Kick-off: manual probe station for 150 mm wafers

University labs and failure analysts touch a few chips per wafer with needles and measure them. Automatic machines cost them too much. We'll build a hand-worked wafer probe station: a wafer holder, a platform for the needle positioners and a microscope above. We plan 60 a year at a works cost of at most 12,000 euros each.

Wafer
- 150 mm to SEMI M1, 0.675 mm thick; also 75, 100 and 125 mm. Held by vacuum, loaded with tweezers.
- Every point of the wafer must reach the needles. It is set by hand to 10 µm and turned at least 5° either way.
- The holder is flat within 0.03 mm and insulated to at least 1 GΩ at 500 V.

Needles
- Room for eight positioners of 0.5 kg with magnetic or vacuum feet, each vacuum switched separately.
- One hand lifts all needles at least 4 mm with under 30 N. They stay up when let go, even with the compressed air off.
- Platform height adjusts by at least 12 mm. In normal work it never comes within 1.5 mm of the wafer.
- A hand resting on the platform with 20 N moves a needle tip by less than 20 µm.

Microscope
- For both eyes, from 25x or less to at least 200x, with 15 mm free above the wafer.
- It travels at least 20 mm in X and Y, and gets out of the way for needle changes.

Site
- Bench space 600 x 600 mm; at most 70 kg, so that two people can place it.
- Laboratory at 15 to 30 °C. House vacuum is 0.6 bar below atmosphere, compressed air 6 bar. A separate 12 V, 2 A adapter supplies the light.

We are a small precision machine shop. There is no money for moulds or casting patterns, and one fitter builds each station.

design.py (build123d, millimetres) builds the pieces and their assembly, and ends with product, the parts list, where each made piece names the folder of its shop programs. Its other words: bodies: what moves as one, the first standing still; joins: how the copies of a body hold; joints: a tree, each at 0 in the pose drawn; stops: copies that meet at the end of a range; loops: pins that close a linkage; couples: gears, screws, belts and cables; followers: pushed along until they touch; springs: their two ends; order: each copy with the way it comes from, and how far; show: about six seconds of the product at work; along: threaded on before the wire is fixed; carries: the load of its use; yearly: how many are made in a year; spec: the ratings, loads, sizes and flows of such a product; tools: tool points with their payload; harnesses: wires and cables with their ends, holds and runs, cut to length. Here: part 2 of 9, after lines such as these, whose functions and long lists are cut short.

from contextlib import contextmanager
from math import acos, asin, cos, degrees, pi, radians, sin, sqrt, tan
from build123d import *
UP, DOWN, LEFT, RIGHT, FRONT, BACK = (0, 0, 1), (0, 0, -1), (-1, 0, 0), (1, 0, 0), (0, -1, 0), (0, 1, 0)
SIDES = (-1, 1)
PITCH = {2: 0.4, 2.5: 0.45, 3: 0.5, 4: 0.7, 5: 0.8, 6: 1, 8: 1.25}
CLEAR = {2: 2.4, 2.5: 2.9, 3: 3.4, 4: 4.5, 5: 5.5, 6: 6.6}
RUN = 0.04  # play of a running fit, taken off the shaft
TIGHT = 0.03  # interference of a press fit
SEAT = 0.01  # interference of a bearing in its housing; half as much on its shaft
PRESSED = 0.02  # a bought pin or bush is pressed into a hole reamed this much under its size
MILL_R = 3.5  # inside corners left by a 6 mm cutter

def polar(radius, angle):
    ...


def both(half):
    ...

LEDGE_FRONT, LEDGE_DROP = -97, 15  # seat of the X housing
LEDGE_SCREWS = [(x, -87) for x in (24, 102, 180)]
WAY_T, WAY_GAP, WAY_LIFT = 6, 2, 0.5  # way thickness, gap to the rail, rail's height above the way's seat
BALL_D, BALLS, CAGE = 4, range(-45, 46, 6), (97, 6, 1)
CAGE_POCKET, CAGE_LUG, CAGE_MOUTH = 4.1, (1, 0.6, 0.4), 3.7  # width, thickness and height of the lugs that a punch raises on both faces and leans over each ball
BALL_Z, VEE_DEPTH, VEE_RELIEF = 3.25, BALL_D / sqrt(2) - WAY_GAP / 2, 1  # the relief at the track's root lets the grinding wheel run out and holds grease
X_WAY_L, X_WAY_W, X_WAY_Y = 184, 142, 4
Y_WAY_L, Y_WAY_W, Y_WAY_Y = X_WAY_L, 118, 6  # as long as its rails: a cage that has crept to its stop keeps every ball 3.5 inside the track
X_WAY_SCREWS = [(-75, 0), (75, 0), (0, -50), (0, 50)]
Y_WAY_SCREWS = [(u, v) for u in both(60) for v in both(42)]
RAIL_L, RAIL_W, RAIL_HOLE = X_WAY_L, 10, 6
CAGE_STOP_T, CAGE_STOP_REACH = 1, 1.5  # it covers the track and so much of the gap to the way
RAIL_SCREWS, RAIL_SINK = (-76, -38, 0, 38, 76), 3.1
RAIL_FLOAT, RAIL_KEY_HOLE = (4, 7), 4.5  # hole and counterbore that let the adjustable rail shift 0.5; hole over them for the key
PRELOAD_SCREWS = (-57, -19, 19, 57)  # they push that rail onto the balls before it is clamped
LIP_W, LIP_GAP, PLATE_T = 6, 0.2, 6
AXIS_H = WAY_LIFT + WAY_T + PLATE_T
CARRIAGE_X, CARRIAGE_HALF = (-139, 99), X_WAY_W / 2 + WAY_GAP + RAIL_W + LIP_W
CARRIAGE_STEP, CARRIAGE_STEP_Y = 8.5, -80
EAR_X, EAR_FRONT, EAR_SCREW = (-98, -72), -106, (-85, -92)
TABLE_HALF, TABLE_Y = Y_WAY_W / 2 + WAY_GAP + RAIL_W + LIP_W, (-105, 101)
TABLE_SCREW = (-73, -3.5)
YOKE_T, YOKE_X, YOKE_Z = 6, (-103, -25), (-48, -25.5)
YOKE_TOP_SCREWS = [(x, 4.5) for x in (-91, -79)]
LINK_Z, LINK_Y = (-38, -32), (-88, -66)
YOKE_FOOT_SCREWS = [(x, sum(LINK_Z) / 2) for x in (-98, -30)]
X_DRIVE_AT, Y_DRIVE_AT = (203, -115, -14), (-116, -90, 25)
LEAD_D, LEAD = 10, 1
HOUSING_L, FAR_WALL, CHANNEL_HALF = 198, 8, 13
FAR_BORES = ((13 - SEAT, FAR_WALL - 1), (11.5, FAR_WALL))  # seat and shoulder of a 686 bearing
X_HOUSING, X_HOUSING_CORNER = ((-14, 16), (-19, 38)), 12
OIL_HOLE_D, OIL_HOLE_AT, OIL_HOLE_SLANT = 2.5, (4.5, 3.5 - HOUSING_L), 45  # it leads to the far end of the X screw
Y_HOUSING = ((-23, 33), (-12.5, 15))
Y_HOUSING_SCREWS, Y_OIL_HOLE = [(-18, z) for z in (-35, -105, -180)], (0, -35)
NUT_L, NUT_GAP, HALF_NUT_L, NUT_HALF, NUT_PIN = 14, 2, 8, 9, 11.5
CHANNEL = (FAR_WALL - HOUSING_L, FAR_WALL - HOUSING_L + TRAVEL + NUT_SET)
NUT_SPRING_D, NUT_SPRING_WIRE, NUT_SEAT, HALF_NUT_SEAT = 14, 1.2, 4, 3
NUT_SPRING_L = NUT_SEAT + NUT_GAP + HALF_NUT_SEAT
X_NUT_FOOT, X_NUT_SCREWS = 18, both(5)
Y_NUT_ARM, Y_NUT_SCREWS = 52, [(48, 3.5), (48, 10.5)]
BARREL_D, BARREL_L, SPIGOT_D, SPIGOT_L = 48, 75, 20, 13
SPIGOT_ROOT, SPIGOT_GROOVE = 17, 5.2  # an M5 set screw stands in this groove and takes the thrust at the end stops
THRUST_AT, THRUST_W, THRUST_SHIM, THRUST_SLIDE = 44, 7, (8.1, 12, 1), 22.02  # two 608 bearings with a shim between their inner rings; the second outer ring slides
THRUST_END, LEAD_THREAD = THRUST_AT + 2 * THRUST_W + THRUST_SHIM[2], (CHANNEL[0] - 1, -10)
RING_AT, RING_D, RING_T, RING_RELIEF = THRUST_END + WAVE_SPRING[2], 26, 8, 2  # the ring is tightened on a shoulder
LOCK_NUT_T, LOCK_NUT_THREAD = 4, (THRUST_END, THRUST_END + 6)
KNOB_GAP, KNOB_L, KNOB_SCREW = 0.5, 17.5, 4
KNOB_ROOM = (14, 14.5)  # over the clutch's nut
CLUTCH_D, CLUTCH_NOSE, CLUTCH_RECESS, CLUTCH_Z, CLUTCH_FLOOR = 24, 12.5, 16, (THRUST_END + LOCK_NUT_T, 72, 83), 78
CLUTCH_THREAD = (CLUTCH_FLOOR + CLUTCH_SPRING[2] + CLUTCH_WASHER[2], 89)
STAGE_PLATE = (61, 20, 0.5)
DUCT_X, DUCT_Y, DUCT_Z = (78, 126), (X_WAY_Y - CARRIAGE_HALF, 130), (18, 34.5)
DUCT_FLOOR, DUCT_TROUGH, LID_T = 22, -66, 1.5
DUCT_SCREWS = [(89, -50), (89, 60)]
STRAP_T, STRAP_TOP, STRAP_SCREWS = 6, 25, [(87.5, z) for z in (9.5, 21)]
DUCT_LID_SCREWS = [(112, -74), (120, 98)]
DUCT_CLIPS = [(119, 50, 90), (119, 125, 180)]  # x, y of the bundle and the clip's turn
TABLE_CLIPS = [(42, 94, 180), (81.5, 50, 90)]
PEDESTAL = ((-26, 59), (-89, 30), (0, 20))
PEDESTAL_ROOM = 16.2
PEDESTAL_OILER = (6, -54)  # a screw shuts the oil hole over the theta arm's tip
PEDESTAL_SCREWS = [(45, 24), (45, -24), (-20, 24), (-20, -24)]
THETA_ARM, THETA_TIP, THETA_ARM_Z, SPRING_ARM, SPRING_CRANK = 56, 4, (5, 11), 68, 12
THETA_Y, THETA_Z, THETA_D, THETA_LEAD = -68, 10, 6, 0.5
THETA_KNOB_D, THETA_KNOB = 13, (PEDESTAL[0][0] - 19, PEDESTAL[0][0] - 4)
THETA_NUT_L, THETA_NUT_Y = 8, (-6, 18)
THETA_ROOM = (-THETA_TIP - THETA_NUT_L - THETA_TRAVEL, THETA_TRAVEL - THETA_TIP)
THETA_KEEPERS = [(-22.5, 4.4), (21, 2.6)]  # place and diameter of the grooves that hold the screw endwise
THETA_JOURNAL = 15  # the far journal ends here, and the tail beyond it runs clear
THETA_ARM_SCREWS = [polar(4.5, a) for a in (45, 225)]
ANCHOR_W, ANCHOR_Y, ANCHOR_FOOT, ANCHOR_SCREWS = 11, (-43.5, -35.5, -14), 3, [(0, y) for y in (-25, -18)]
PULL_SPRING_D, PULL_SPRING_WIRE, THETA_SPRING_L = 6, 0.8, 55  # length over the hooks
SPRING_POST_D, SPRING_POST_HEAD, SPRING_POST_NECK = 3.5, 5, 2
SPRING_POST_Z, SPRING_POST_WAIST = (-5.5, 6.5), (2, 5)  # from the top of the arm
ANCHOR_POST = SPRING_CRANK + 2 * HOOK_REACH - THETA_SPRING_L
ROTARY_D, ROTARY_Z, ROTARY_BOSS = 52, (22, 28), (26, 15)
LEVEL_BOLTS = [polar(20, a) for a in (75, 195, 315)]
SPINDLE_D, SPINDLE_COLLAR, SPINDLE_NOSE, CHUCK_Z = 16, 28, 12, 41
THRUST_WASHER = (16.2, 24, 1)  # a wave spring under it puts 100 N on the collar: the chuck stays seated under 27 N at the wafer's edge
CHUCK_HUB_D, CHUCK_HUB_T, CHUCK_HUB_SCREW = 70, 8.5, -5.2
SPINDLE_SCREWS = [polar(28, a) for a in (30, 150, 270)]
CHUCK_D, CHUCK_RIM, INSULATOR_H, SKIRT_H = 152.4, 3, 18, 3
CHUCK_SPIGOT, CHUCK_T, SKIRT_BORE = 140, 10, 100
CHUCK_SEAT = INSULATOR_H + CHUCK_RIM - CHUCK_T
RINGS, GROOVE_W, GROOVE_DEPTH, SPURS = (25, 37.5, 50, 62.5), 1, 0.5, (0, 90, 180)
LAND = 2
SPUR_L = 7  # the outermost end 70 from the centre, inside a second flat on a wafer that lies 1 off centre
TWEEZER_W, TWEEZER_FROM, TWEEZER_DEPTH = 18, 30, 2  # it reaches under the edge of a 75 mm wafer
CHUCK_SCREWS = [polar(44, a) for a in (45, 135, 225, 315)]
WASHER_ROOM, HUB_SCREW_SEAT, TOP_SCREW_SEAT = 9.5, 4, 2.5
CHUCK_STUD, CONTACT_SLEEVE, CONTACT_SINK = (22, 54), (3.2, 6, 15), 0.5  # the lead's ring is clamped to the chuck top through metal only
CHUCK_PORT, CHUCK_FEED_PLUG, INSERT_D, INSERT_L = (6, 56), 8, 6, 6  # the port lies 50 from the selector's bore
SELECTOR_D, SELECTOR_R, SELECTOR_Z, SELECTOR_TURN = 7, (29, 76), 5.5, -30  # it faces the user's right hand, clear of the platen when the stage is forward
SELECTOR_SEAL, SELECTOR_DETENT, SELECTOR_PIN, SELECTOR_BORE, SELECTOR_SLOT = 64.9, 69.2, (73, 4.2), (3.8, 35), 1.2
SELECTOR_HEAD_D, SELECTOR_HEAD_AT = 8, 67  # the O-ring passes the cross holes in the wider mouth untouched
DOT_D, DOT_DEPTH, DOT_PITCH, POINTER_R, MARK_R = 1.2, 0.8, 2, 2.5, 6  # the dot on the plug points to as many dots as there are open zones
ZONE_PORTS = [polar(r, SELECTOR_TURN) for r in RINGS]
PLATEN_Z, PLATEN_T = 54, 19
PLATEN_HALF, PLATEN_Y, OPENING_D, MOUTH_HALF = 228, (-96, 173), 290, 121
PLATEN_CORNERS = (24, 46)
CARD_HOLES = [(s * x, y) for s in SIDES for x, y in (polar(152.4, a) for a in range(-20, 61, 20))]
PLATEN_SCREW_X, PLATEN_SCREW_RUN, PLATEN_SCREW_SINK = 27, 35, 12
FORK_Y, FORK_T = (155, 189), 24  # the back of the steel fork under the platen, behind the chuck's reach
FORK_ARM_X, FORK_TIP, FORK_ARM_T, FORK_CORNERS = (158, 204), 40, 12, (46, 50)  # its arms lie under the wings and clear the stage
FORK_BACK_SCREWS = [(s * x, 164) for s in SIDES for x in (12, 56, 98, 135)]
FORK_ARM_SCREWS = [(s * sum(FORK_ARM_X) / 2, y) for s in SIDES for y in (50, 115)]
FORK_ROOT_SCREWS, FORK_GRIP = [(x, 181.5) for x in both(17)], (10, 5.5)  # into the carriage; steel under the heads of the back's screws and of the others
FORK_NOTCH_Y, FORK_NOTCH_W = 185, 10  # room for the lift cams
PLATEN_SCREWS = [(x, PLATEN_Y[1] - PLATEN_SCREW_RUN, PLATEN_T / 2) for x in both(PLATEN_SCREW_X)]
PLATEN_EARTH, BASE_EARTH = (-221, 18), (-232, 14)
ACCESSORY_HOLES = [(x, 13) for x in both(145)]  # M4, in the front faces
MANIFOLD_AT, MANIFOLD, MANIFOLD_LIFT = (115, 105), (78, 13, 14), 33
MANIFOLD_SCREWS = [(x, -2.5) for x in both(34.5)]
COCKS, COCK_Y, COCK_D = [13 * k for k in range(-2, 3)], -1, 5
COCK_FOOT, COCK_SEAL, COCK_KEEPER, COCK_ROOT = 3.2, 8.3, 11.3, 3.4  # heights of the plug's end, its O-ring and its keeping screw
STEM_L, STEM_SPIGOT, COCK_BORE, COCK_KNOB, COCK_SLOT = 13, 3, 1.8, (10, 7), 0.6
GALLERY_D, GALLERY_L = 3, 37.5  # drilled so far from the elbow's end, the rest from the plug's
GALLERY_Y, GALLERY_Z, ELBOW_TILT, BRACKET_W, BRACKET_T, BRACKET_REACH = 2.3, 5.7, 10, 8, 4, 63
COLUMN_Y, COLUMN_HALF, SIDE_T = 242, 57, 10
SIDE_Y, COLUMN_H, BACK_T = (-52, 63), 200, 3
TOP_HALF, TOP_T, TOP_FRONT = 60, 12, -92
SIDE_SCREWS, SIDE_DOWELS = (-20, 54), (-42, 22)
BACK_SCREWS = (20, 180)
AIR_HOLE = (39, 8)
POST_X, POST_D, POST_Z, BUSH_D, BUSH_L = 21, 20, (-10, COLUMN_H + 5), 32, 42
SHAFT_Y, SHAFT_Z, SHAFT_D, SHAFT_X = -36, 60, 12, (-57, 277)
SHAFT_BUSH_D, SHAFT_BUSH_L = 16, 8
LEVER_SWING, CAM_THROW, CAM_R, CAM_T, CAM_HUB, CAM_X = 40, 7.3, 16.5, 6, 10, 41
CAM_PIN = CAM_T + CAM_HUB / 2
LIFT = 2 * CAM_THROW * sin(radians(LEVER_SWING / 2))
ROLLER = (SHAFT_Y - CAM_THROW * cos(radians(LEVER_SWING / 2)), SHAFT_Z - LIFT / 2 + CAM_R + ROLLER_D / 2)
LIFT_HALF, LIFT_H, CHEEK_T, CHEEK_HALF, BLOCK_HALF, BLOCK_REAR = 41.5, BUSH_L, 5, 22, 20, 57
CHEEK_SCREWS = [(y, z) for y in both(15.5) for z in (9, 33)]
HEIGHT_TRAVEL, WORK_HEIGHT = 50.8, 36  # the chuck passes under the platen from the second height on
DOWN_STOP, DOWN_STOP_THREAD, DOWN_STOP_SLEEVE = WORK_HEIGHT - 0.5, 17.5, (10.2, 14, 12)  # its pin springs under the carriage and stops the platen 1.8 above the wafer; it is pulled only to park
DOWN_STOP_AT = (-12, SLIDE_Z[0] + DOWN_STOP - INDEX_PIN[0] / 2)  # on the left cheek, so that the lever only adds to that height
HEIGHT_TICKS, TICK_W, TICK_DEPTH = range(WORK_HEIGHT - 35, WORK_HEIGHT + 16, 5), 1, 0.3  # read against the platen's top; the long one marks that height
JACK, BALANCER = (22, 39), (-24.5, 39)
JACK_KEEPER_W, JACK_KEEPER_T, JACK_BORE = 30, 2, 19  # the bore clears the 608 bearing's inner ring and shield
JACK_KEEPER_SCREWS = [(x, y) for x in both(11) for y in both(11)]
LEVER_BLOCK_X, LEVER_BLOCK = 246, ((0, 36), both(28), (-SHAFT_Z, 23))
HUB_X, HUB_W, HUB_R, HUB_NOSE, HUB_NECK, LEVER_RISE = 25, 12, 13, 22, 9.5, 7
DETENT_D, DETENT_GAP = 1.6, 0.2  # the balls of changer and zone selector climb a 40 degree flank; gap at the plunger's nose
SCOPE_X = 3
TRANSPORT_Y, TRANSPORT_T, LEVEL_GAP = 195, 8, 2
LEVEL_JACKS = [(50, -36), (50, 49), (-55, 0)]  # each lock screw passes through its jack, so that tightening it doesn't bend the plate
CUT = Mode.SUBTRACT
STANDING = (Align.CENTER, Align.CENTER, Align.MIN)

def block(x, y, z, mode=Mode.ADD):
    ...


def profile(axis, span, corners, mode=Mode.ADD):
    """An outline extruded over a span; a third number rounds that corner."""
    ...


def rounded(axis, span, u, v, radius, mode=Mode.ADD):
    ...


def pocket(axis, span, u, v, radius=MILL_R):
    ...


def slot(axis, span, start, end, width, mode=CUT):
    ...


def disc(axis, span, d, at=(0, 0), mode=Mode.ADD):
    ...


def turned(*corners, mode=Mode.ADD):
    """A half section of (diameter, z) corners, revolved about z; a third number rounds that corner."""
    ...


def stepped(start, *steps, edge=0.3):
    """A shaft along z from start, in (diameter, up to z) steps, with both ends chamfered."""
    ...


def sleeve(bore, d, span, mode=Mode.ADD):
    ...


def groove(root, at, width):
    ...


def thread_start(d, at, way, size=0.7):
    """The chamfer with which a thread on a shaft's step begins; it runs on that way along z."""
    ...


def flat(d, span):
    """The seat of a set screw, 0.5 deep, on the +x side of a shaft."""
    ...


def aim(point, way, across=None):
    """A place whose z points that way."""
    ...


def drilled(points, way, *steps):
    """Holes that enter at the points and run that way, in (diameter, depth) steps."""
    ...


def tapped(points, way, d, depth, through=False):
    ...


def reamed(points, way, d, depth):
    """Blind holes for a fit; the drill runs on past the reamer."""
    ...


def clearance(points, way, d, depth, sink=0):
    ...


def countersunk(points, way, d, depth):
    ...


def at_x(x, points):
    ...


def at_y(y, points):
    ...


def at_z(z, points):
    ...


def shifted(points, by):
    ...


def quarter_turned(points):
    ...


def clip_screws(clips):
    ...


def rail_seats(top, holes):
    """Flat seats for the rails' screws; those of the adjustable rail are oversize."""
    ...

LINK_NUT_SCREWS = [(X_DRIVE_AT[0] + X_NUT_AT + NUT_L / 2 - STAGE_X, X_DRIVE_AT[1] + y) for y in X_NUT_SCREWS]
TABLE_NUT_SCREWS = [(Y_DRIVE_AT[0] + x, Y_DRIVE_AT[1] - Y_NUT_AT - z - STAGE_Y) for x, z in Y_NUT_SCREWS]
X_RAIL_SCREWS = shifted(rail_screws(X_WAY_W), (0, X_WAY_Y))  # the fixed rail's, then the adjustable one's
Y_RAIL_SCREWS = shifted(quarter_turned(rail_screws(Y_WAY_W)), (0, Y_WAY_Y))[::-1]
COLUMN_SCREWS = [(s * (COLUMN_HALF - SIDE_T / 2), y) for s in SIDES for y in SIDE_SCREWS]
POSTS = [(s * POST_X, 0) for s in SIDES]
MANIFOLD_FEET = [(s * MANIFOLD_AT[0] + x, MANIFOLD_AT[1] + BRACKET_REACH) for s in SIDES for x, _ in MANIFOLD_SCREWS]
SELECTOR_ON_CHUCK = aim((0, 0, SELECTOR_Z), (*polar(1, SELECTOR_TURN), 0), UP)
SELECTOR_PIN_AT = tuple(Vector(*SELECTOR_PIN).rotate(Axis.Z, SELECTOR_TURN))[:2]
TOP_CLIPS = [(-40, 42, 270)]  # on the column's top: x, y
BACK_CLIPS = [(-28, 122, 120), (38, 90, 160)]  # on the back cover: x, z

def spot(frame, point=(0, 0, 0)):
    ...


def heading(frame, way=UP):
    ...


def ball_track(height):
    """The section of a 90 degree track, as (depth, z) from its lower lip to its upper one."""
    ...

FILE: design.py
def way_plate(length, width, screws, key_holes=()):
    """A hardened plate with a ball track ground in each long edge."""
    edge = [(width / 2, 0), *[(width / 2 - depth, z) for depth, z in ball_track(BALL_Z)], (width / 2, WAY_T)]
    with BuildPart() as way:
        profile("X", both(length / 2), edge + [(-y, z) for y, z in reversed(edge)])
        countersunk(at_z(WAY_T, screws), DOWN, 4, WAY_T)
        for hole in key_holes:
            disc("Z", (0, WAY_T), RAIL_KEY_HOLE, hole, CUT)
    return way.part


def make_x_way_plate():
    return way_plate(X_WAY_L, X_WAY_W, X_WAY_SCREWS)


def make_y_way_plate():
    covered = [(y - Y_WAY_Y, x) for x, y in X_RAIL_SCREWS[len(RAIL_SCREWS):] if abs(x) < Y_WAY_W / 2]
    return way_plate(Y_WAY_L, Y_WAY_W, Y_WAY_SCREWS, covered)


def make_stage_rail():
    with BuildPart() as rail:
        profile("X", both(RAIL_L / 2), [(0, 0), (RAIL_W, 0), (RAIL_W, WAY_T), (0, WAY_T), *reversed(ball_track(BALL_Z - WAY_LIFT))])
        tapped([(x, RAIL_HOLE, WAY_T) for x in RAIL_SCREWS], DOWN, 3, WAY_T, through=True)
        for s in SIDES:
            tapped([(s * RAIL_L / 2, RAIL_HOLE, WAY_T / 2)], (-s, 0, 0), 2.5, 6.5)
    return rail.part


def make_cage_stop():
    """Shuts the end of a rail's track, and pushes back a cage that has crept."""
    with BuildPart() as plate:
        rounded("X", both(CAGE_STOP_T / 2), (-CAGE_STOP_REACH, RAIL_W), (0, WAY_T), 0.5)
        clearance([(-CAGE_STOP_T / 2, RAIL_HOLE, WAY_T / 2)], RIGHT, 2.5, CAGE_STOP_T)
    return plate.part


def make_ball_cage(staked=True):
    """Once staked it keeps its balls, which turn freely between two lugs on each face."""
    (length, width, thick), (wide, wall, high), r = CAGE, CAGE_LUG, CAGE_POCKET / 2
    with BuildPart() as lug:
        profile("Y", both(wide / 2), [(r, 0), (r + wall, 0), (CAGE_MOUTH / 2 + wall, high), (CAGE_MOUTH / 2, high)])
    with BuildPart() as dent:
        block((r + wall, r + 2 * wall), both(wide / 2), (-high, 0))
    with BuildPart() as cage:
        rounded("Z", (0, thick), both(length / 2), both(width / 2), 1)
        drilled([(x, 0, 0) for x in BALLS], UP, (CAGE_POCKET, thick))
        if staked:
            with Locations(*[Pos(x, 0, z) * Rot(flip, 0, turn) for x in BALLS for z, flip in ((thick, 0), (0, 180)) for turn in (45, 225)]):
                add(lug.part)
                add(dent.part, mode=CUT)
    return cage.part


def make_x_carriage():
    (left, right), front, rear = CARRIAGE_X, X_WAY_Y - CARRIAGE_HALF, X_WAY_Y + CARRIAGE_HALF
    tail_x, tail_y, low = Y_DRIVE_AT[0] + Y_HOUSING[0][1], Y_DRIVE_AT[1] + HOUSING_L, (CARRIAGE_STEP, AXIS_H)
    with BuildPart() as carriage:
        profile("Z", (WAY_LIFT, AXIS_H), [(left, front), (EAR_X[0], front, MILL_R), (EAR_X[0], EAR_FRONT), (EAR_X[1], EAR_FRONT), (EAR_X[1], front, MILL_R),
                                          (right, front), (right, rear), (tail_x, rear, MILL_R), (tail_x, tail_y), (left, tail_y)])
        block((left, right), (front + LIP_W, rear - LIP_W + LIP_GAP), (WAY_LIFT, WAY_LIFT + WAY_T), CUT)
        pocket("Z", low, (tail_x, DUCT_X[0]), (EAR_FRONT - 10, CARRIAGE_STEP_Y))
        block((left, tail_x + 5), (EAR_FRONT, front), low, CUT)
        rail_seats(AXIS_H, X_RAIL_SCREWS)
        tapped(at_z(CARRIAGE_STEP, [EAR_SCREW]), DOWN, 3, CARRIAGE_STEP, through=True)
        tapped([(x, rear, BALL_Z) for x in PRELOAD_SCREWS], FRONT, 3, LIP_W, through=True)
        tapped(at_y(EAR_FRONT, YOKE_TOP_SCREWS), BACK, 3, 8)
        housing = [(Y_DRIVE_AT[0] + x, Y_DRIVE_AT[1] - z) for x, z in Y_HOUSING_SCREWS]
        tapped(at_z(AXIS_H, shifted(quarter_turned(Y_WAY_SCREWS), (0, Y_WAY_Y)) + housing + DUCT_SCREWS), DOWN, 4, AXIS_H, through=True)
        tapped(at_y(front, STRAP_SCREWS[:1]), BACK, 3, 7)
    return carriage.part


def make_y_table():
    under = WAY_LIFT - AXIS_H
    with BuildPart() as table:
        block(both(TABLE_HALF), TABLE_Y, (under, 0))
        block((LIP_W - TABLE_HALF, TABLE_HALF - LIP_W + LIP_GAP), TABLE_Y, (under, -PLATE_T), CUT)
        rail_seats(0, Y_RAIL_SCREWS)
        tapped(at_y(TABLE_Y[0], [TABLE_SCREW]), BACK, 2.5, 7)
        tapped([(TABLE_HALF, Y_WAY_Y + y, BALL_Z - AXIS_H) for y in PRELOAD_SCREWS], LEFT, 3, LIP_W, through=True)
        tapped(at_z(0, TABLE_NUT_SCREWS + clip_screws(TABLE_CLIPS) + shifted(ANCHOR_SCREWS, (SPRING_ARM, 0))), DOWN, 3, AXIS_H, through=True)
        tapped(at_z(0, PEDESTAL_SCREWS), DOWN, 4, PLATE_T, through=True)
    return table.part


def make_x_yoke():
    """Reaches from the X carriage down past the base's front edge to the link."""
    with BuildPart() as yoke:
        profile("Y", (-YOKE_T, 0), [(YOKE_X[0], YOKE_Z[0], 1), (YOKE_X[1], YOKE_Z[0], 1), (YOKE_X[1], YOKE_Z[1], 1), (EAR_X[1], YOKE_Z[1], 2),
                                    (EAR_X[1], CARRIAGE_STEP), (EAR_X[0], CARRIAGE_STEP), (YOKE_X[0], 0)])
        countersunk(at_y(-YOKE_T, YOKE_TOP_SCREWS), BACK, 3, YOKE_T)
        clearance(at_y(-YOKE_T, YOKE_FOOT_SCREWS), BACK, 3, YOKE_T)
    return yoke.part


def make_x_link():
    """Runs under the base from the yoke to the X nut."""
    nut_x, nut_front, thick = LINK_NUT_SCREWS[0][0], X_DRIVE_AT[1] - 10.5, LINK_Z[1] - LINK_Z[0]
    with BuildPart() as link:
        profile("Z", (0, thick), [(YOKE_X[0], EAR_FRONT), (YOKE_X[1], EAR_FRONT), (YOKE_X[1], LINK_Y[0], 6), (nut_x - 12, LINK_Y[0], 6), (nut_x - 12, nut_front, 2),
                                  (nut_x + 12, nut_front, 2), (nut_x + 12, LINK_Y[1], 6), (YOKE_X[0], LINK_Y[1], 6)])
        countersunk(at_z(0, LINK_NUT_SCREWS), UP, 4, thick)
        tapped([(x, EAR_FRONT, thick / 2) for x, _ in YOKE_FOOT_SCREWS], BACK, 3, 8)
    return link.part


def housing_bores():
    """The seats of the barrel and of the far bearing, in line."""
    drilled([(0, 0, 0)], DOWN, (SPIGOT_D, -CHANNEL[1]))
    drilled([(0, 0, -HOUSING_L)], UP, *FAR_BORES)


def make_x_housing():
    (top, bottom), (front, rear) = X_HOUSING
    seat = top + LEDGE_DROP
    with BuildPart() as housing:
        profile("Z", (-HOUSING_L, 0), [(top, front, 1), (bottom, front), (bottom, LEDGE_FRONT - X_DRIVE_AT[1] - 0.5), (seat, LEDGE_FRONT - X_DRIVE_AT[1] - 0.5), (seat, rear), (top, rear)])
        profile("X", (top, bottom), [(rear - X_HOUSING_CORNER, 0), (rear, 0), (rear, -X_HOUSING_CORNER)], CUT)
        pocket("X", (-NUT_HALF - 1.5, bottom), both(CHANNEL_HALF), CHANNEL)
        yoke = EAR_FRONT - X_DRIVE_AT[1]
        block((X_DRIVE_AT[2] - YOKE_Z[1] - 1, bottom), (yoke - YOKE_T - 1, yoke + 1), (-HOUSING_L, CHANNEL[0] + MILL_R), CUT)  # the yoke's foot passes here
        housing_bores()
        tapped([(0, front, -SPIGOT_L / 2)], BACK, 5, -front - 8, through=True)
        with Locations(aim((top, *OIL_HOLE_AT), heading(Rot(0, -OIL_HOLE_SLANT, 0), RIGHT))):
            Cylinder(OIL_HOLE_D / 2, 2 * FAR_WALL, mode=CUT)
        tapped([(seat, y - X_DRIVE_AT[1], x - X_DRIVE_AT[0]) for x, y in LEDGE_SCREWS], LEFT, 5, 10.8)
    return housing.part


def make_y_housing():
    (left, right), (bottom, top) = Y_HOUSING
    with BuildPart() as housing:
        profile("Z", (-HOUSING_L, 0), [(left, bottom), (right, bottom), (right, top, 1), (left, top, 1)])
        pocket("Y", (bottom, NUT_HALF + 2), both(CHANNEL_HALF), CHANNEL)
        block((0, right), (bottom, PLATE_T + 1), CHANNEL, CUT)  # the nut's arm passes here
        housing_bores()
        tapped([(left, 0, -SPIGOT_L / 2)], RIGHT, 5, -left - 8, through=True)
        clearance(at_y(top, Y_HOUSING_SCREWS), FRONT, 4, top - bottom, sink=8)
        drilled(at_y(top, [Y_OIL_HOLE]), FRONT, (OIL_HOLE_D, top))
    return housing.part


def make_stage_plate():
    with BuildPart() as plate:
        rounded("Z", (0, STAGE_PLATE[2]), both(STAGE_PLATE[0] / 2), both(STAGE_PLATE[1] / 2), 1)
    return plate.part


def make_drive_barrel():
    relief, mouth, seat = RING_D + 0.4, RING_AT + RING_T + 1, THRUST_AT + THRUST_W
    with BuildPart() as barrel:
        turned((12, -SPIGOT_L), (SPIGOT_D - 1, -SPIGOT_L), (SPIGOT_D - RUN, 0.5 - SPIGOT_L), (SPIGOT_D - RUN, 0), (BARREL_D - 2, 0), (BARREL_D, 1), (BARREL_D, BARREL_L - 0.8),
               (BARREL_D - 1.6, BARREL_L), (30, BARREL_L), (30, mouth), (RING_D, mouth), (RING_D, RING_AT + RING_RELIEF), (relief, RING_AT + RING_RELIEF), (relief, RING_AT),
               (22.6, RING_AT), (THRUST_SLIDE, RING_AT - 0.5), (THRUST_SLIDE, seat + 0.5), (22 - SEAT, seat), (22 - SEAT, THRUST_AT), (18, THRUST_AT), (18, 4), (12, 4))
        groove(SPIGOT_ROOT, -SPIGOT_L / 2, SPIGOT_GROOVE)
    return barrel.part


def make_bearing_ring():
    with BuildPart() as ring:
        sleeve(17, RING_D, (0, RING_T))
        block(both(RING_D), both(1), (RING_T - 1.5, RING_T), CUT)
    return ring.part


def make_lead_screw():
    (far, near), (tail, end) = LEAD_THREAD, CLUTCH_THREAD
    with BuildPart() as screw:
        stepped(far - 6, (6 + SEAT / 2, far), (LEAD_D, near), (8.4, near + 3), (11, THRUST_AT), (8 + SEAT / 2, THRUST_END - 2), (6.6, THRUST_END), (8, LOCK_NUT_THREAD[1]),
                (6 - RUN, tail - 1.5), (4.6, tail), (6, end))
        thread_start(LEAD_D, far, 1)
        thread_start(8, LOCK_NUT_THREAD[1], -1)
    return screw.part


def make_clutch_hub():
    """Carries the knob. Disc springs clamp it against the bearings' lock nut, so that it slips when the stage meets a stop or the parked platen."""
    nose, body, end = CLUTCH_Z
    with BuildPart() as hub:
        stepped(nose, (CLUTCH_NOSE, body), (CLUTCH_D - RUN, end))
        drilled([(0, 0, nose)], UP, (8.5, LOCK_NUT_THREAD[1] + 1 - nose), (6, end - nose))
        drilled([(0, 0, end)], DOWN, (CLUTCH_RECESS, end - CLUTCH_FLOOR))
        flat(CLUTCH_D, (BARREL_L, end))
    return hub.part


def make_drive_knob():
    with BuildPart() as knob:
        turned((0, 0), (BARREL_D - 1.6, 0), (BARREL_D, 0.8), (BARREL_D, 7), (BARREL_D - 1.6, 7.3), (BARREL_D - 1.6, 8.3), (BARREL_D, 8.6),
               (BARREL_D, KNOB_L - 1), (BARREL_D - 2, KNOB_L), (0, KNOB_L))
        drilled([(0, 0, 0)], UP, (CLUTCH_D, CLUTCH_Z[2] - BARREL_L - KNOB_GAP), KNOB_ROOM)
        tapped([(BARREL_D / 2, 0, KNOB_SCREW)], LEFT, 4, BARREL_D / 2, through=True)
    return knob.part


def nut_bores():
    """Thread, spring seat, and the hole of the pin that keeps the half nut from turning."""
    drilled([(0, 0, NUT_L)], DOWN, (LEAD_D, NUT_L), (NUT_SPRING_D + 0.5, NUT_SEAT))
    drilled([(NUT_PIN, 0, NUT_L)], DOWN, (3 - PRESSED, NUT_L))


def make_x_nut():
    with BuildPart() as nut:
        block((-NUT_HALF, X_NUT_FOOT), both(NUT_HALF), (0, NUT_L))
        nut_bores()
        tapped([(X_NUT_FOOT, y, NUT_L / 2) for y in X_NUT_SCREWS], LEFT, 4, 8)
    return nut.part


def make_y_nut():
    with BuildPart() as nut:
        profile("Z", (0, NUT_L), [(-NUT_HALF, -NUT_HALF), (16, -NUT_HALF), (16, 0, MILL_R), (Y_NUT_ARM, 0), (Y_NUT_ARM, PLATE_T), (12, PLATE_T, MILL_R), (NUT_HALF, NUT_HALF), (-NUT_HALF, NUT_HALF)])
        nut_bores()
        clearance(at_y(PLATE_T, Y_NUT_SCREWS), FRONT, 3, PLATE_T)
    return nut.part


def make_backlash_nut():
    with BuildPart() as nut:
        profile("Z", (0, HALF_NUT_L), [(-NUT_HALF, -NUT_HALF), (NUT_HALF, -NUT_HALF), (15, -3), (15, 3), (NUT_HALF, NUT_HALF), (-NUT_HALF, NUT_HALF)])
        drilled([(0, 0, 0)], UP, (LEAD_D, HALF_NUT_L), (NUT_SPRING_D + 0.5, HALF_NUT_SEAT))
        drilled([(NUT_PIN, 0, 0)], UP, (3.1, HALF_NUT_L))
    return nut.part


def coil_spring(d, wire, length):  # the room that its coils take
    with BuildPart() as spring:
        sleeve(d - 2 * wire, d, (0, length))
    return spring.part


def make_backlash_spring():
    return coil_spring(NUT_SPRING_D, NUT_SPRING_WIRE, NUT_SPRING_L)


def make_hose_duct():
    (left, right), (front, rear), top = DUCT_X, DUCT_Y, DUCT_Z[1]
    with BuildPart() as duct:
        block(DUCT_X, DUCT_Y, (AXIS_H, top))
        block((CARRIAGE_X[1], right), DUCT_Y, (AXIS_H, DUCT_Z[0]), CUT)
        profile("Z", (DUCT_FLOOR, top), [(left, DUCT_TROUGH), (right - 3, DUCT_TROUGH, MILL_R), (right - 3, 84, MILL_R), (right - 11, 94), (right - 11, 104), (right, 104), (right, rear), (left, rear)], CUT)
        clearance(at_z(DUCT_FLOOR, DUCT_SCREWS), DOWN, 4, DUCT_FLOOR, sink=5)
        tapped(at_y(front, STRAP_SCREWS[1:]), BACK, 3, 7)
        tapped(at_z(top, DUCT_LID_SCREWS), DOWN, 3, 6)
        tapped(at_z(DUCT_FLOOR, clip_screws(DUCT_CLIPS)), DOWN, 3, DUCT_FLOOR - DUCT_Z[0], through=True)
    return duct.part


def make_duct_strap():
    with BuildPart() as strap:
        rounded("Y", (-STRAP_T, 0), (DUCT_X[0], CARRIAGE_X[1]), (WAY_LIFT, STRAP_TOP), 1)
        clearance(at_y(0, STRAP_SCREWS), FRONT, 3, STRAP_T)
    return strap.part


def make_duct_lid():
    with BuildPart() as lid:
        rounded("Z", (0, LID_T), DUCT_X, DUCT_Y, 1)
        clearance(at_z(LID_T, DUCT_LID_SCREWS), DOWN, 3, LID_T)
    return lid.part


# ---------------------------------------------------------------- chuck

def make_pedestal():
    (left, right), (front, _), (_, top) = PEDESTAL
    room = (0, PEDESTAL_ROOM)
    with BuildPart() as pedestal:
        block(*PEDESTAL)
        chamfer(pedestal.edges().group_by(Axis.Z)[-1], 0.5)
        pocket("Z", room, THETA_ROOM, (THETA_Y - 10, -44))
        pocket("Z", room, both(13), (-THETA_ARM - 6.5, -24))
        block(both(9), (-30, 0), room, CUT)
        block((0, 30), both(9), room, CUT)
        pocket("Z", room, (24, right + 10), both(13))
        drilled([(0, 0, top)], DOWN, (ROTARY_BOSS[0] + 2, top))
        drilled([(left, THETA_Y, THETA_Z)], RIGHT, (6.5, 8))
        reamed([(left, THETA_Y, THETA_Z)], RIGHT, 5, 52)
        for x, _ in THETA_KEEPERS:
            drilled([(x, front, THETA_Z)], BACK, (3.2, 8), (3, THETA_Y - front))
        tapped(at_z(top, LEVEL_BOLTS), DOWN, 4, 11)
        tapped(at_z(top, [PEDESTAL_OILER]), DOWN, 2.5, top - PEDESTAL_ROOM, through=True)
        clearance(at_z(top, PEDESTAL_SCREWS), DOWN, 4, top, sink=5.5)
    return pedestal.part


def make_theta_screw():
    """Its knob is knurled."""
    left = PEDESTAL[0][0]
    with BuildPart() as screw:
        stepped(THETA_KNOB[0], (THETA_KNOB_D, THETA_KNOB[1]), (9, left - 0.1), (6.5 - RUN, THETA_ROOM[0] - 1), (5.2, THETA_ROOM[0] + 1), (THETA_D, THETA_ROOM[1] - 0.2), (5 - RUN, THETA_JOURNAL), (4.5, 25), edge=0.8)
        for x, root in THETA_KEEPERS:
            groove(root, x, 3.05)
    return screw.part


def make_theta_nut():
    with BuildPart() as nut:
        block((0, THETA_NUT_L), THETA_NUT_Y, (0.05 - THETA_Z, PEDESTAL_ROOM - THETA_Z - 0.05))
        drilled([(0, 0, 0)], RIGHT, (THETA_D, THETA_NUT_L))
    return nut.part


def make_theta_arm():
    """A bell crank: the nut pushes its round tip, the spring pulls its other end, and the spindle's wave spring sits on its hub."""
    thick, (inner, outer), end = (0, THETA_ARM_Z[1] - THETA_ARM_Z[0]), [SPRING_ARM + x for x in both(3.5)], SPRING_CRANK + 3.5
    with BuildPart() as arm:
        with BuildSketch() as outline:
            Circle(THRUST_WASHER[1] / 2)
            Polygon((-3, 3), (-2.5, -THETA_ARM), (2.5, -THETA_ARM), (3, -3), (outer, -3), (outer, end), (inner, end), (inner, 3), align=None)
            fillet(outline.vertices().sort_by_distance((0, 0, 0))[:4] + outline.vertices().sort_by_distance((inner, 3, 0))[:1], MILL_R)
        extrude(amount=thick[1])
        disc("Z", thick, 2 * THETA_TIP, (0, -THETA_ARM))
        countersunk(at_z(0, THETA_ARM_SCREWS), UP, 3, thick[1])
        drilled([(SPRING_ARM, SPRING_CRANK, 0)], UP, (SPRING_POST_D, thick[1]))
    return arm.part


def make_spring_anchor():
    (front, step, rear), top = ANCHOR_Y, THETA_ARM_Z[1]
    with BuildPart() as anchor:
        profile("X", both(ANCHOR_W / 2), [(front, 0), (rear, 0), (rear, ANCHOR_FOOT), (step, ANCHOR_FOOT), (step, top), (front, top)])
        clearance(at_z(0, ANCHOR_SCREWS), UP, 3, ANCHOR_FOOT)
        drilled([(0, ANCHOR_POST, 0)], UP, (SPRING_POST_D, top))
    return anchor.part


def make_spring_post():
    """Pressed in up to its shoulder; the head is wider than the eye of the spring's hook."""
    with BuildPart() as post:
        stepped(SPRING_POST_Z[0], (SPRING_POST_D + TIGHT, 0), (SPRING_POST_HEAD, SPRING_POST_WAIST[0]), (SPRING_POST_NECK, SPRING_POST_WAIST[1]), (SPRING_POST_HEAD, SPRING_POST_Z[1]))
    return post.part


def pull_spring(length):
    """An extension spring with a full loop at each end."""
    wire, eye = PULL_SPRING_WIRE, PULL_SPRING_D / 2
    with BuildPart() as spring:
        sleeve(PULL_SPRING_D - 2 * wire, PULL_SPRING_D, (eye + 1.4, length - eye - 1.4))
        with Locations((0, 0, eye), (0, 0, length - eye)):
            Torus(eye - wire / 2, wire / 2, rotation=(90, 0, 0))
    return spring.part


def make_theta_spring():
    return pull_spring(THETA_SPRING_L)


def make_rotary_base():
    (boss_d, boss_z), (under, top) = ROTARY_BOSS, ROTARY_Z
    with BuildPart() as base:
        turned((22 - PRESSED, boss_z - top), (boss_d, boss_z - top), (boss_d, under - top), (ROTARY_D, under - top), (ROTARY_D, -0.5), (ROTARY_D - 1, 0), (23, 0), (22 - PRESSED, -0.5))
        clearance(at_z(0, LEVEL_BOLTS), DOWN, 4, top - under)
    return base.part


def make_chuck_spindle():
    end, shoulder = THETA_ARM_Z[1] - CHUCK_Z, ROTARY_Z[1] + 3 - CHUCK_Z
    with BuildPart() as spindle:
        stepped(end, (SPINDLE_D - RUN, shoulder), (SPINDLE_COLLAR, -CHUCK_HUB_T), (SPINDLE_NOSE - RUN, -0.5))
        flat(SPINDLE_NOSE, (1 - CHUCK_HUB_T, 0))
        tapped(at_z(end, THETA_ARM_SCREWS), UP, 3, 8)
    return spindle.part


def make_chuck_hub():
    with BuildPart() as hub:
        stepped(-CHUCK_HUB_T, (CHUCK_HUB_D, 0), edge=0.5)
        drilled([(0, 0, 0)], DOWN, (SPINDLE_NOSE, CHUCK_HUB_T))
        tapped(at_z(0, SPINDLE_SCREWS), DOWN, 4, CHUCK_HUB_T, through=True)
        drilled([(CHUCK_HUB_D / 2, 0, CHUCK_HUB_SCREW)], LEFT, (4.2, 18), (4, CHUCK_HUB_D / 2 - 2))
    return hub.part

def make_chuck_insulator():
    """Vacuum comes from the port along a drilled feed to the inner end of the selector's bore."""
    rim, r, inward = INSULATOR_H - 0.1, CHUCK_D / 2, heading(SELECTOR_ON_CHUCK, DOWN)
    marks = [spot(SELECTOR_ON_CHUCK * Rot(0, 0, 90 * zones), (MARK_R, DOT_PITCH * (k - (zones - 1) / 2), r)) for zones in range(1, len(RINGS) + 1) for k in range(zones)]
    feed, step = r - CHUCK_PORT[0] * tan(radians(SELECTOR_TURN)), SELECTOR_HEAD_AT - 0.4
    with BuildPart() as insulator:
        turned((0, 0), (SKIRT_BORE, 0), (SKIRT_BORE, -SKIRT_H), (CHUCK_D - 1, -SKIRT_H), (CHUCK_D, 0.5 - SKIRT_H), (CHUCK_D, rim), (CHUCK_SPIGOT, rim), (CHUCK_SPIGOT, CHUCK_SEAT), (0, CHUCK_SEAT))
        drilled([spot(SELECTOR_ON_CHUCK, (0, 0, r + 1))], inward, (SELECTOR_HEAD_D, r + 1 - step), (SELECTOR_D, r + 1))
        with Locations(aim(spot(SELECTOR_ON_CHUCK, (0, 0, step)), inward)):  # the drill's point leads the O-ring in
            Cone(SELECTOR_HEAD_D / 2, 0, 0.3 * SELECTOR_HEAD_D, align=STANDING, mode=CUT)
        drilled([(CHUCK_PORT[0], r, SELECTOR_Z)], FRONT, (CHUCK_FEED_PLUG, 12), (CHUCK_FEED_PLUG - PITCH[CHUCK_FEED_PLUG], 15), (6.5, feed))
        drilled(at_z(-SKIRT_H, [CHUCK_PORT]), UP, (INSERT_D, SKIRT_H + SELECTOR_Z))
        drilled(at_z(CHUCK_SEAT, ZONE_PORTS), DOWN, (1.5, CHUCK_SEAT - SELECTOR_Z))
        drilled(marks, inward, (DOT_D, DOT_DEPTH))
        tapped(at_z(-SKIRT_H, [polar(SELECTOR_DETENT, SELECTOR_TURN)]), UP, 4, SKIRT_H + SELECTOR_Z, through=True)
        drilled(at_z(-SKIRT_H, [SELECTOR_PIN_AT]), UP, (1.95, SKIRT_H + 13))
        drilled(at_z(CHUCK_SEAT, SPINDLE_SCREWS), DOWN, (WASHER_ROOM, CHUCK_SEAT - HUB_SCREW_SEAT), (CLEAR[4], CHUCK_SEAT))
        drilled(at_z(0, CHUCK_SCREWS), UP, (WASHER_ROOM, TOP_SCREW_SEAT), (CLEAR[4], CHUCK_SEAT))
        drilled(at_z(-SKIRT_H, [CHUCK_STUD]), UP, (CONTACT_SLEEVE[1] + 0.5, SKIRT_H + CHUCK_SEAT))
    return insulator.part


def ring_gap(r):
    """Half the angle over which a ring groove stops short of the tweezer slot."""
    return 90 - degrees(acos((TWEEZER_W / 2 + LAND) / r)) if r > TWEEZER_FROM else 0


def make_chuck_top():
    """Each ring groove, with its three outward spurs, is a vacuum zone with a port of its own."""
    rim, floor = CHUCK_T - CHUCK_RIM, CHUCK_T - GROOVE_DEPTH
    with BuildPart() as top:
        turned((0, 0), (CHUCK_SPIGOT - 1.2, 0), (CHUCK_SPIGOT - 0.2, 0.5), (CHUCK_SPIGOT - 0.2, rim), (CHUCK_D, rim), (CHUCK_D, CHUCK_T - 0.3), (CHUCK_D - 0.6, CHUCK_T), (0, CHUCK_T))
        with BuildSketch(Plane.XY.offset(floor)):
            for r in reversed(RINGS):
                if ring_gap(r):
                    with BuildLine(mode=Mode.PRIVATE):
                        ring = CenterArc((0, 0), r, ring_gap(r) - 90, 360 - 2 * ring_gap(r))
                    SlotArc(ring, GROOVE_W)
                else:
                    Circle(r + GROOVE_W / 2)
                    Circle(r - GROOVE_W / 2, mode=CUT)
            with Locations(*[Rot(0, 0, turn) * Pos(r + SPUR_L / 2, 0) for r in RINGS for turn in SPURS]):
                SlotCenterToCenter(SPUR_L, GROOVE_W)
        extrude(amount=GROOVE_DEPTH, mode=CUT)
        pocket("Z", (CHUCK_T - TWEEZER_DEPTH, CHUCK_T), both(TWEEZER_W / 2), (-CHUCK_D, -TWEEZER_FROM), 2)
        drilled(at_z(0, ZONE_PORTS), UP, (6.2, 0.8), (1.5, 7), (0.8, CHUCK_T))
        tapped(at_z(0, CHUCK_SCREWS), UP, 4, 6)
        tapped(at_z(0, [CHUCK_STUD]), UP, 3, 6.5)
        drilled(at_z(0, [CHUCK_STUD]), UP, (CONTACT_SLEEVE[1] + 0.2, CONTACT_SINK))
    return top.part


def make_zone_selector():
    """A hollow plug with four clicks: each quarter turn shuts the outermost of the open zones. The middle zone lies beyond its end and is never shut."""
    inner, outer = SELECTOR_R
    with BuildPart() as selector:
        stepped(inner, (SELECTOR_D - RUN, SELECTOR_HEAD_AT), (SELECTOR_HEAD_D - 0.1, outer))
        groove(5.4, SELECTOR_SEAL, 1.4)
        groove(6.2, SELECTOR_PIN[0], 2.1)
        drilled([(0, 0, inner)], UP, SELECTOR_BORE)
        for quarter in range(4):
            drilled([(*polar(SELECTOR_HEAD_D / 2, 90 * quarter), SELECTOR_DETENT)], (*polar(-1, 90 * quarter), 0), (DETENT_D, 1))
        for quarter in range(3):
            drilled([(0, 0, r) for r in RINGS[1:4 - quarter]], (*polar(1, 90 * quarter), 0), (1.5, SELECTOR_D))
        block(both(0.5), both(SELECTOR_D), (outer - SELECTOR_SLOT, outer), CUT)
        drilled([(POINTER_R, 0, outer)], DOWN, (DOT_D, DOT_DEPTH))
    return selector.part


# ---------------------------------------------------------------- platen, column and lift

def make_platen():
    (front, rear), (small, large) = PLATEN_Y, PLATEN_CORNERS
    side = [(PLATEN_HALF - small, front), (PLATEN_HALF, front + small, 10), (PLATEN_HALF, rear - large, 10), (PLATEN_HALF - large, rear)]
    with BuildPart() as platen:
        profile("Z", (0, PLATEN_T), side + [(-c[0], *c[1:]) for c in reversed(side)])
        disc("Z", (0, PLATEN_T), OPENING_D, mode=CUT)
        block(both(MOUTH_HALF), (front, 0), (0, PLATEN_T), CUT)
        chamfer(platen.edges().group_by(Axis.Z)[-1], 0.5)
        tapped(at_z(PLATEN_T, MANIFOLD_FEET), DOWN, 3, 7)
        drilled(at_z(PLATEN_T, CARD_HOLES), DOWN, (3, 7), (3 - PITCH[3], PLATEN_T))
        clearance(PLATEN_SCREWS, BACK, 6, PLATEN_SCREW_RUN, sink=PLATEN_SCREW_SINK)
        tapped(at_z(0, FORK_BACK_SCREWS + FORK_ARM_SCREWS), UP, 6, 12)
        tapped(at_z(0, [PLATEN_EARTH]), UP, 3, 7)
        tapped(at_y(front, ACCESSORY_HOLES), BACK, 4, 8)
    return platen.part


def make_platen_fork():
    """Bolted under the platen from wing to wing, it more than doubles the depth of the narrow part behind the opening."""
    (front, rear), (inner, outer), (small, large), (long_grip, short_grip) = FORK_Y, FORK_ARM_X, FORK_CORNERS, FORK_GRIP
    side = [(inner - small, front, 12), (inner, front - small, 12), (inner, FORK_TIP, 5), (outer, FORK_TIP, 5), (outer, rear - large, 12), (outer - large, rear, 12)]
    with BuildPart() as fork:
        profile("Z", (-FORK_T, 0), side + [(-x, y, r) for x, y, r in reversed(side)])
        block(both(outer), (FORK_TIP, front), (-FORK_T, -FORK_ARM_T), CUT)
        for x in both(CAM_X - CAM_T / 2):
            slot("Z", (-FORK_T, 0), (x, FORK_NOTCH_Y), (x, rear), FORK_NOTCH_W)
        clearance(at_z(-FORK_T, FORK_BACK_SCREWS), UP, 6, FORK_T, sink=FORK_T - long_grip)
        clearance(at_z(-FORK_T, FORK_ROOT_SCREWS), UP, 6, FORK_T, sink=FORK_T - short_grip)
        clearance(at_z(-FORK_ARM_T, FORK_ARM_SCREWS), UP, 6, FORK_ARM_T, sink=FORK_ARM_T - short_grip)
    return fork.part


def make_right_manifold():
    length, width, height = MANIFOLD
    with BuildPart() as bar:
        block(both(length / 2), both(width / 2), (0, height))
        chamfer(bar.edges().filter_by(Axis.X).group_by(Axis.Z)[-1], 0.5)
        drilled([(x, COCK_Y, height) for x in COCKS], DOWN, (COCK_D, height))
        drilled([(length / 2, GALLERY_Y, GALLERY_Z)], LEFT, (5, 5), (4.2, 6.6), (GALLERY_D, GALLERY_L))  # the gallery grazes each bore
        drilled([(-length / 2, GALLERY_Y, GALLERY_Z)], RIGHT, (4, 7.5), (4 - PITCH[4], length - GALLERY_L))
        clearance(at_z(height, MANIFOLD_SCREWS), DOWN, 3, height, sink=3)
        tapped([(x, width / 2, COCK_KEEPER) for x in COCKS], FRONT, 3, width / 2 - COCK_Y, through=True)
    return bar.part


def make_left_manifold():
    with BuildPart() as bar:
        add(make_right_manifold())
        mirror(about=Plane.YZ, mode=Mode.REPLACE)
    return bar.part


def make_manifold_bracket():
    """Leans forward from the platen's rear edge and leaves 20 mm under the hose stems."""
    front, under = -MANIFOLD[1] / 2, MANIFOLD_LIFT - BRACKET_T
    with BuildPart() as bracket:
        profile("X", both(BRACKET_W / 2), [(front + 0.5, under), (front + 0.5, MANIFOLD_LIFT), (8, MANIFOLD_LIFT), (BRACKET_REACH - 5, BRACKET_T, MILL_R), (BRACKET_REACH + 4, BRACKET_T),
                                           (BRACKET_REACH + 4, 0), (BRACKET_REACH - 14, 0), (2, under, MILL_R)])
        tapped([(0, MANIFOLD_SCREWS[0][1], MANIFOLD_LIFT)], DOWN, 3, BRACKET_T, through=True)
        clearance([(0, BRACKET_REACH, 0)], UP, 3, BRACKET_T)
    return bracket.part


def make_vacuum_cock():
    """Knob and greased plug in one: its side hole meets the gallery when open."""
    height, knob, top = MANIFOLD[2], COCK_KNOB[0], MANIFOLD[2] + COCK_KNOB[1]
    with BuildPart() as cock:
        turned((0, COCK_FOOT), (COCK_D - 0.6, COCK_FOOT), (COCK_D - RUN, COCK_FOOT + 0.3), (COCK_D - RUN, height), (7, height), (7, height + 1), (knob, height + 1), (knob, top, 2), (0, top))
        groove(COCK_ROOT, COCK_SEAL, 1.3)
        groove(COCK_ROOT, COCK_KEEPER, 3.05)
        drilled([(0, 0, COCK_FOOT)], UP, (COCK_BORE, GALLERY_Z + 1 - COCK_FOOT))
        drilled([(0, 0, GALLERY_Z)], FRONT, (1.5, COCK_D))
        block(both(0.5), both(6), (top - COCK_SLOT, top), CUT)
    return cock.part


def make_hose_stem():
    """Pressed in under its cock, so that the hose of a positioner stays still when the cock is turned."""
    with BuildPart() as stem:
        turned((COCK_BORE, -STEM_L), (2.6, -STEM_L), (3.4, 2.5 - STEM_L), (2.9, 2.5 - STEM_L), (2.9, -1), (6, -1), (6, 0), (COCK_D + TIGHT, 0),
               (COCK_D + TIGHT, STEM_SPIGOT - 0.3), (COCK_D - 0.4, STEM_SPIGOT), (COCK_BORE, STEM_SPIGOT))
    return stem.part


def height_ticks():
    """The (x, z) of both ends of each tick on the column's front edges."""
    return [[(x, PLATEN_Z + PLATEN_T + height) for x in both(3.5 if height == WORK_HEIGHT else 1.5)] for height in HEIGHT_TICKS]


def make_column_side():
    with BuildPart() as side:
        block(both(SIDE_T / 2), SIDE_Y, (0, COLUMN_H))
        drilled([(-SIDE_T / 2, SHAFT_Y, SHAFT_Z)], RIGHT, (SHAFT_BUSH_D - PRESSED, SIDE_T))
        drilled([(-SIDE_T / 2, *AIR_HOLE)], RIGHT, (11, SIDE_T))
        slot("X", both(SIDE_T / 2), DOWN_STOP_AT, (DOWN_STOP_AT[0], DOWN_STOP_AT[1] + round(LIFT)), DOWN_STOP_SLEEVE[1] + 2)
        tapped([(0, y, 0) for y in SIDE_SCREWS], UP, 6, 13)
        tapped([(0, y, COLUMN_H) for y in SIDE_SCREWS], DOWN, 6, 13)
        drilled([(0, y, 0) for y in SIDE_DOWELS], UP, (5.02, 9))
        tapped([(0, SIDE_Y[1], z) for z in BACK_SCREWS], FRONT, 3, 7)
        for start, end in height_ticks():
            slot("Y", (SIDE_Y[0], SIDE_Y[0] + TICK_DEPTH), start, end, TICK_W)
    return side.part


def make_column_top():
    with BuildPart() as top:
        rounded("Z", (0, TOP_T), both(TOP_HALF), (TOP_FRONT, SIDE_Y[1] + BACK_T), 1)
        countersunk(at_z(TOP_T, POSTS), DOWN, 6, TOP_T)
        drilled(at_z(0, POSTS), UP, (POST_D, POST_Z[1] - COLUMN_H))
        clearance(at_z(TOP_T, COLUMN_SCREWS), DOWN, 6, TOP_T, sink=6.5)
        tapped(at_z(TOP_T, clip_screws(TOP_CLIPS)), DOWN, 3, 7)
        drilled(at_z(0, [JACK]), UP, (SHAFT_BUSH_D - PRESSED, TOP_T))
        tapped(at_z(TOP_T, shifted(LEVEL_JACKS, (SCOPE_X, TRANSPORT_Y - COLUMN_Y))), DOWN, 5, TOP_T, through=True)
    return top.part


def make_column_back():
    with BuildPart() as back:
        rounded("Y", (0, BACK_T), both(COLUMN_HALF), (1, COLUMN_H), 1)
        clearance([(s * (COLUMN_HALF - SIDE_T / 2), 0, z) for s in SIDES for z in BACK_SCREWS], BACK, 3, BACK_T)
        tapped([(-x, 0, z) for x, z in clip_screws([(-x, z, -turn) for x, z, turn in BACK_CLIPS])], BACK, 3, BACK_T, through=True)
    return back.part


def make_guide_post():
    length = POST_Z[1] - POST_Z[0]
    with BuildPart() as post:
        stepped(0, (POST_D - 0.01, length), edge=0.8)
        tapped([(0, 0, 0)], UP, 6, 13)
        tapped([(0, 0, length)], DOWN, 6, 13)
    return post.part


def make_lift_shaft():
    """z runs from the column's middle toward the lever; the cams' throw lies along x."""
    with BuildPart() as shaft:
        stepped(SHAFT_X[0], (SHAFT_D - RUN, SHAFT_X[1]), edge=0.8)
        drilled([(0, -SHAFT_D / 2, s * (CAM_X - CAM_PIN)) for s in SIDES], BACK, (3 - PRESSED, SHAFT_D))
        drilled([(-SHAFT_D / 2, 0, LEVER_BLOCK_X + HUB_X)], RIGHT, (3 - PRESSED, SHAFT_D))
    return shaft.part


def make_lift_cam():
    with BuildPart() as cam:
        disc("Z", (0, CAM_T), 2 * CAM_R, (CAM_THROW, 0))
        disc("Z", (CAM_T, CAM_T + CAM_HUB), 17)
        fillet(cam.edges().filter_by(GeomType.CIRCLE).group_by(SortBy.RADIUS)[0].sort_by(Axis.Z)[0], 0.5)
        drilled([(0, 0, 0)], UP, (SHAFT_D, CAM_T + CAM_HUB))
        drilled([(0, -9, CAM_PIN)], BACK, (3, 18))
    return cam.part


def make_lift_yoke():
    """Rides on the cams and carries the foot of the height screw."""
    with BuildPart() as yoke:
        profile("Z", (0, LIFT_H), [(-LIFT_HALF, -BLOCK_HALF), (LIFT_HALF, -BLOCK_HALF), (LIFT_HALF, BLOCK_REAR, 3), (4, BLOCK_REAR, 3), (4, BLOCK_HALF, 6.5), (-LIFT_HALF, BLOCK_HALF)])
        drilled(at_z(0, POSTS), UP, (BUSH_D - SEAT, LIFT_H))
        drilled(at_z(LIFT_H, [JACK]), DOWN, (22 - SEAT, 7), (JACK_BORE, LIFT_H))
        tapped(at_z(LIFT_H, shifted(JACK_KEEPER_SCREWS, JACK)), DOWN, 3, 7)
        for s in SIDES:
            tapped(at_x(s * LIFT_HALF, CHEEK_SCREWS), (-s, 0, 0), 4, 8.2)
    return yoke.part


def make_jack_keeper():
    """Holds the height screw's bearing in the yoke when the platen is wound down against its stop."""
    with BuildPart() as keeper:
        rounded("Z", (0, JACK_KEEPER_T), both(JACK_KEEPER_W / 2), both(JACK_KEEPER_W / 2), 3)
        drilled([(0, 0, 0)], UP, (JACK_BORE, JACK_KEEPER_T))
        clearance(at_z(0, JACK_KEEPER_SCREWS), UP, 3, JACK_KEEPER_T)
    return keeper.part


def make_right_cheek():
    (roller_y, roller_z), over = ROLLER, SHAFT_Z + 12
    with BuildPart() as cheek:
        profile("X", (0, CHEEK_T), [(-CHEEK_HALF, 2, 2), (CHEEK_HALF, 2, 2), (CHEEK_HALF, LIFT_H, 5), (-5, roller_z + 8, 5), (roller_y - 8, roller_z + 8, 5), (roller_y - 8, over, 5), (-CHEEK_HALF, over, 5)])
        countersunk(at_x(CHEEK_T, CHEEK_SCREWS), LEFT, 4, CHEEK_T)
        tapped(at_x(0, [ROLLER]), RIGHT, 5, CHEEK_T, through=True)
    return cheek.part
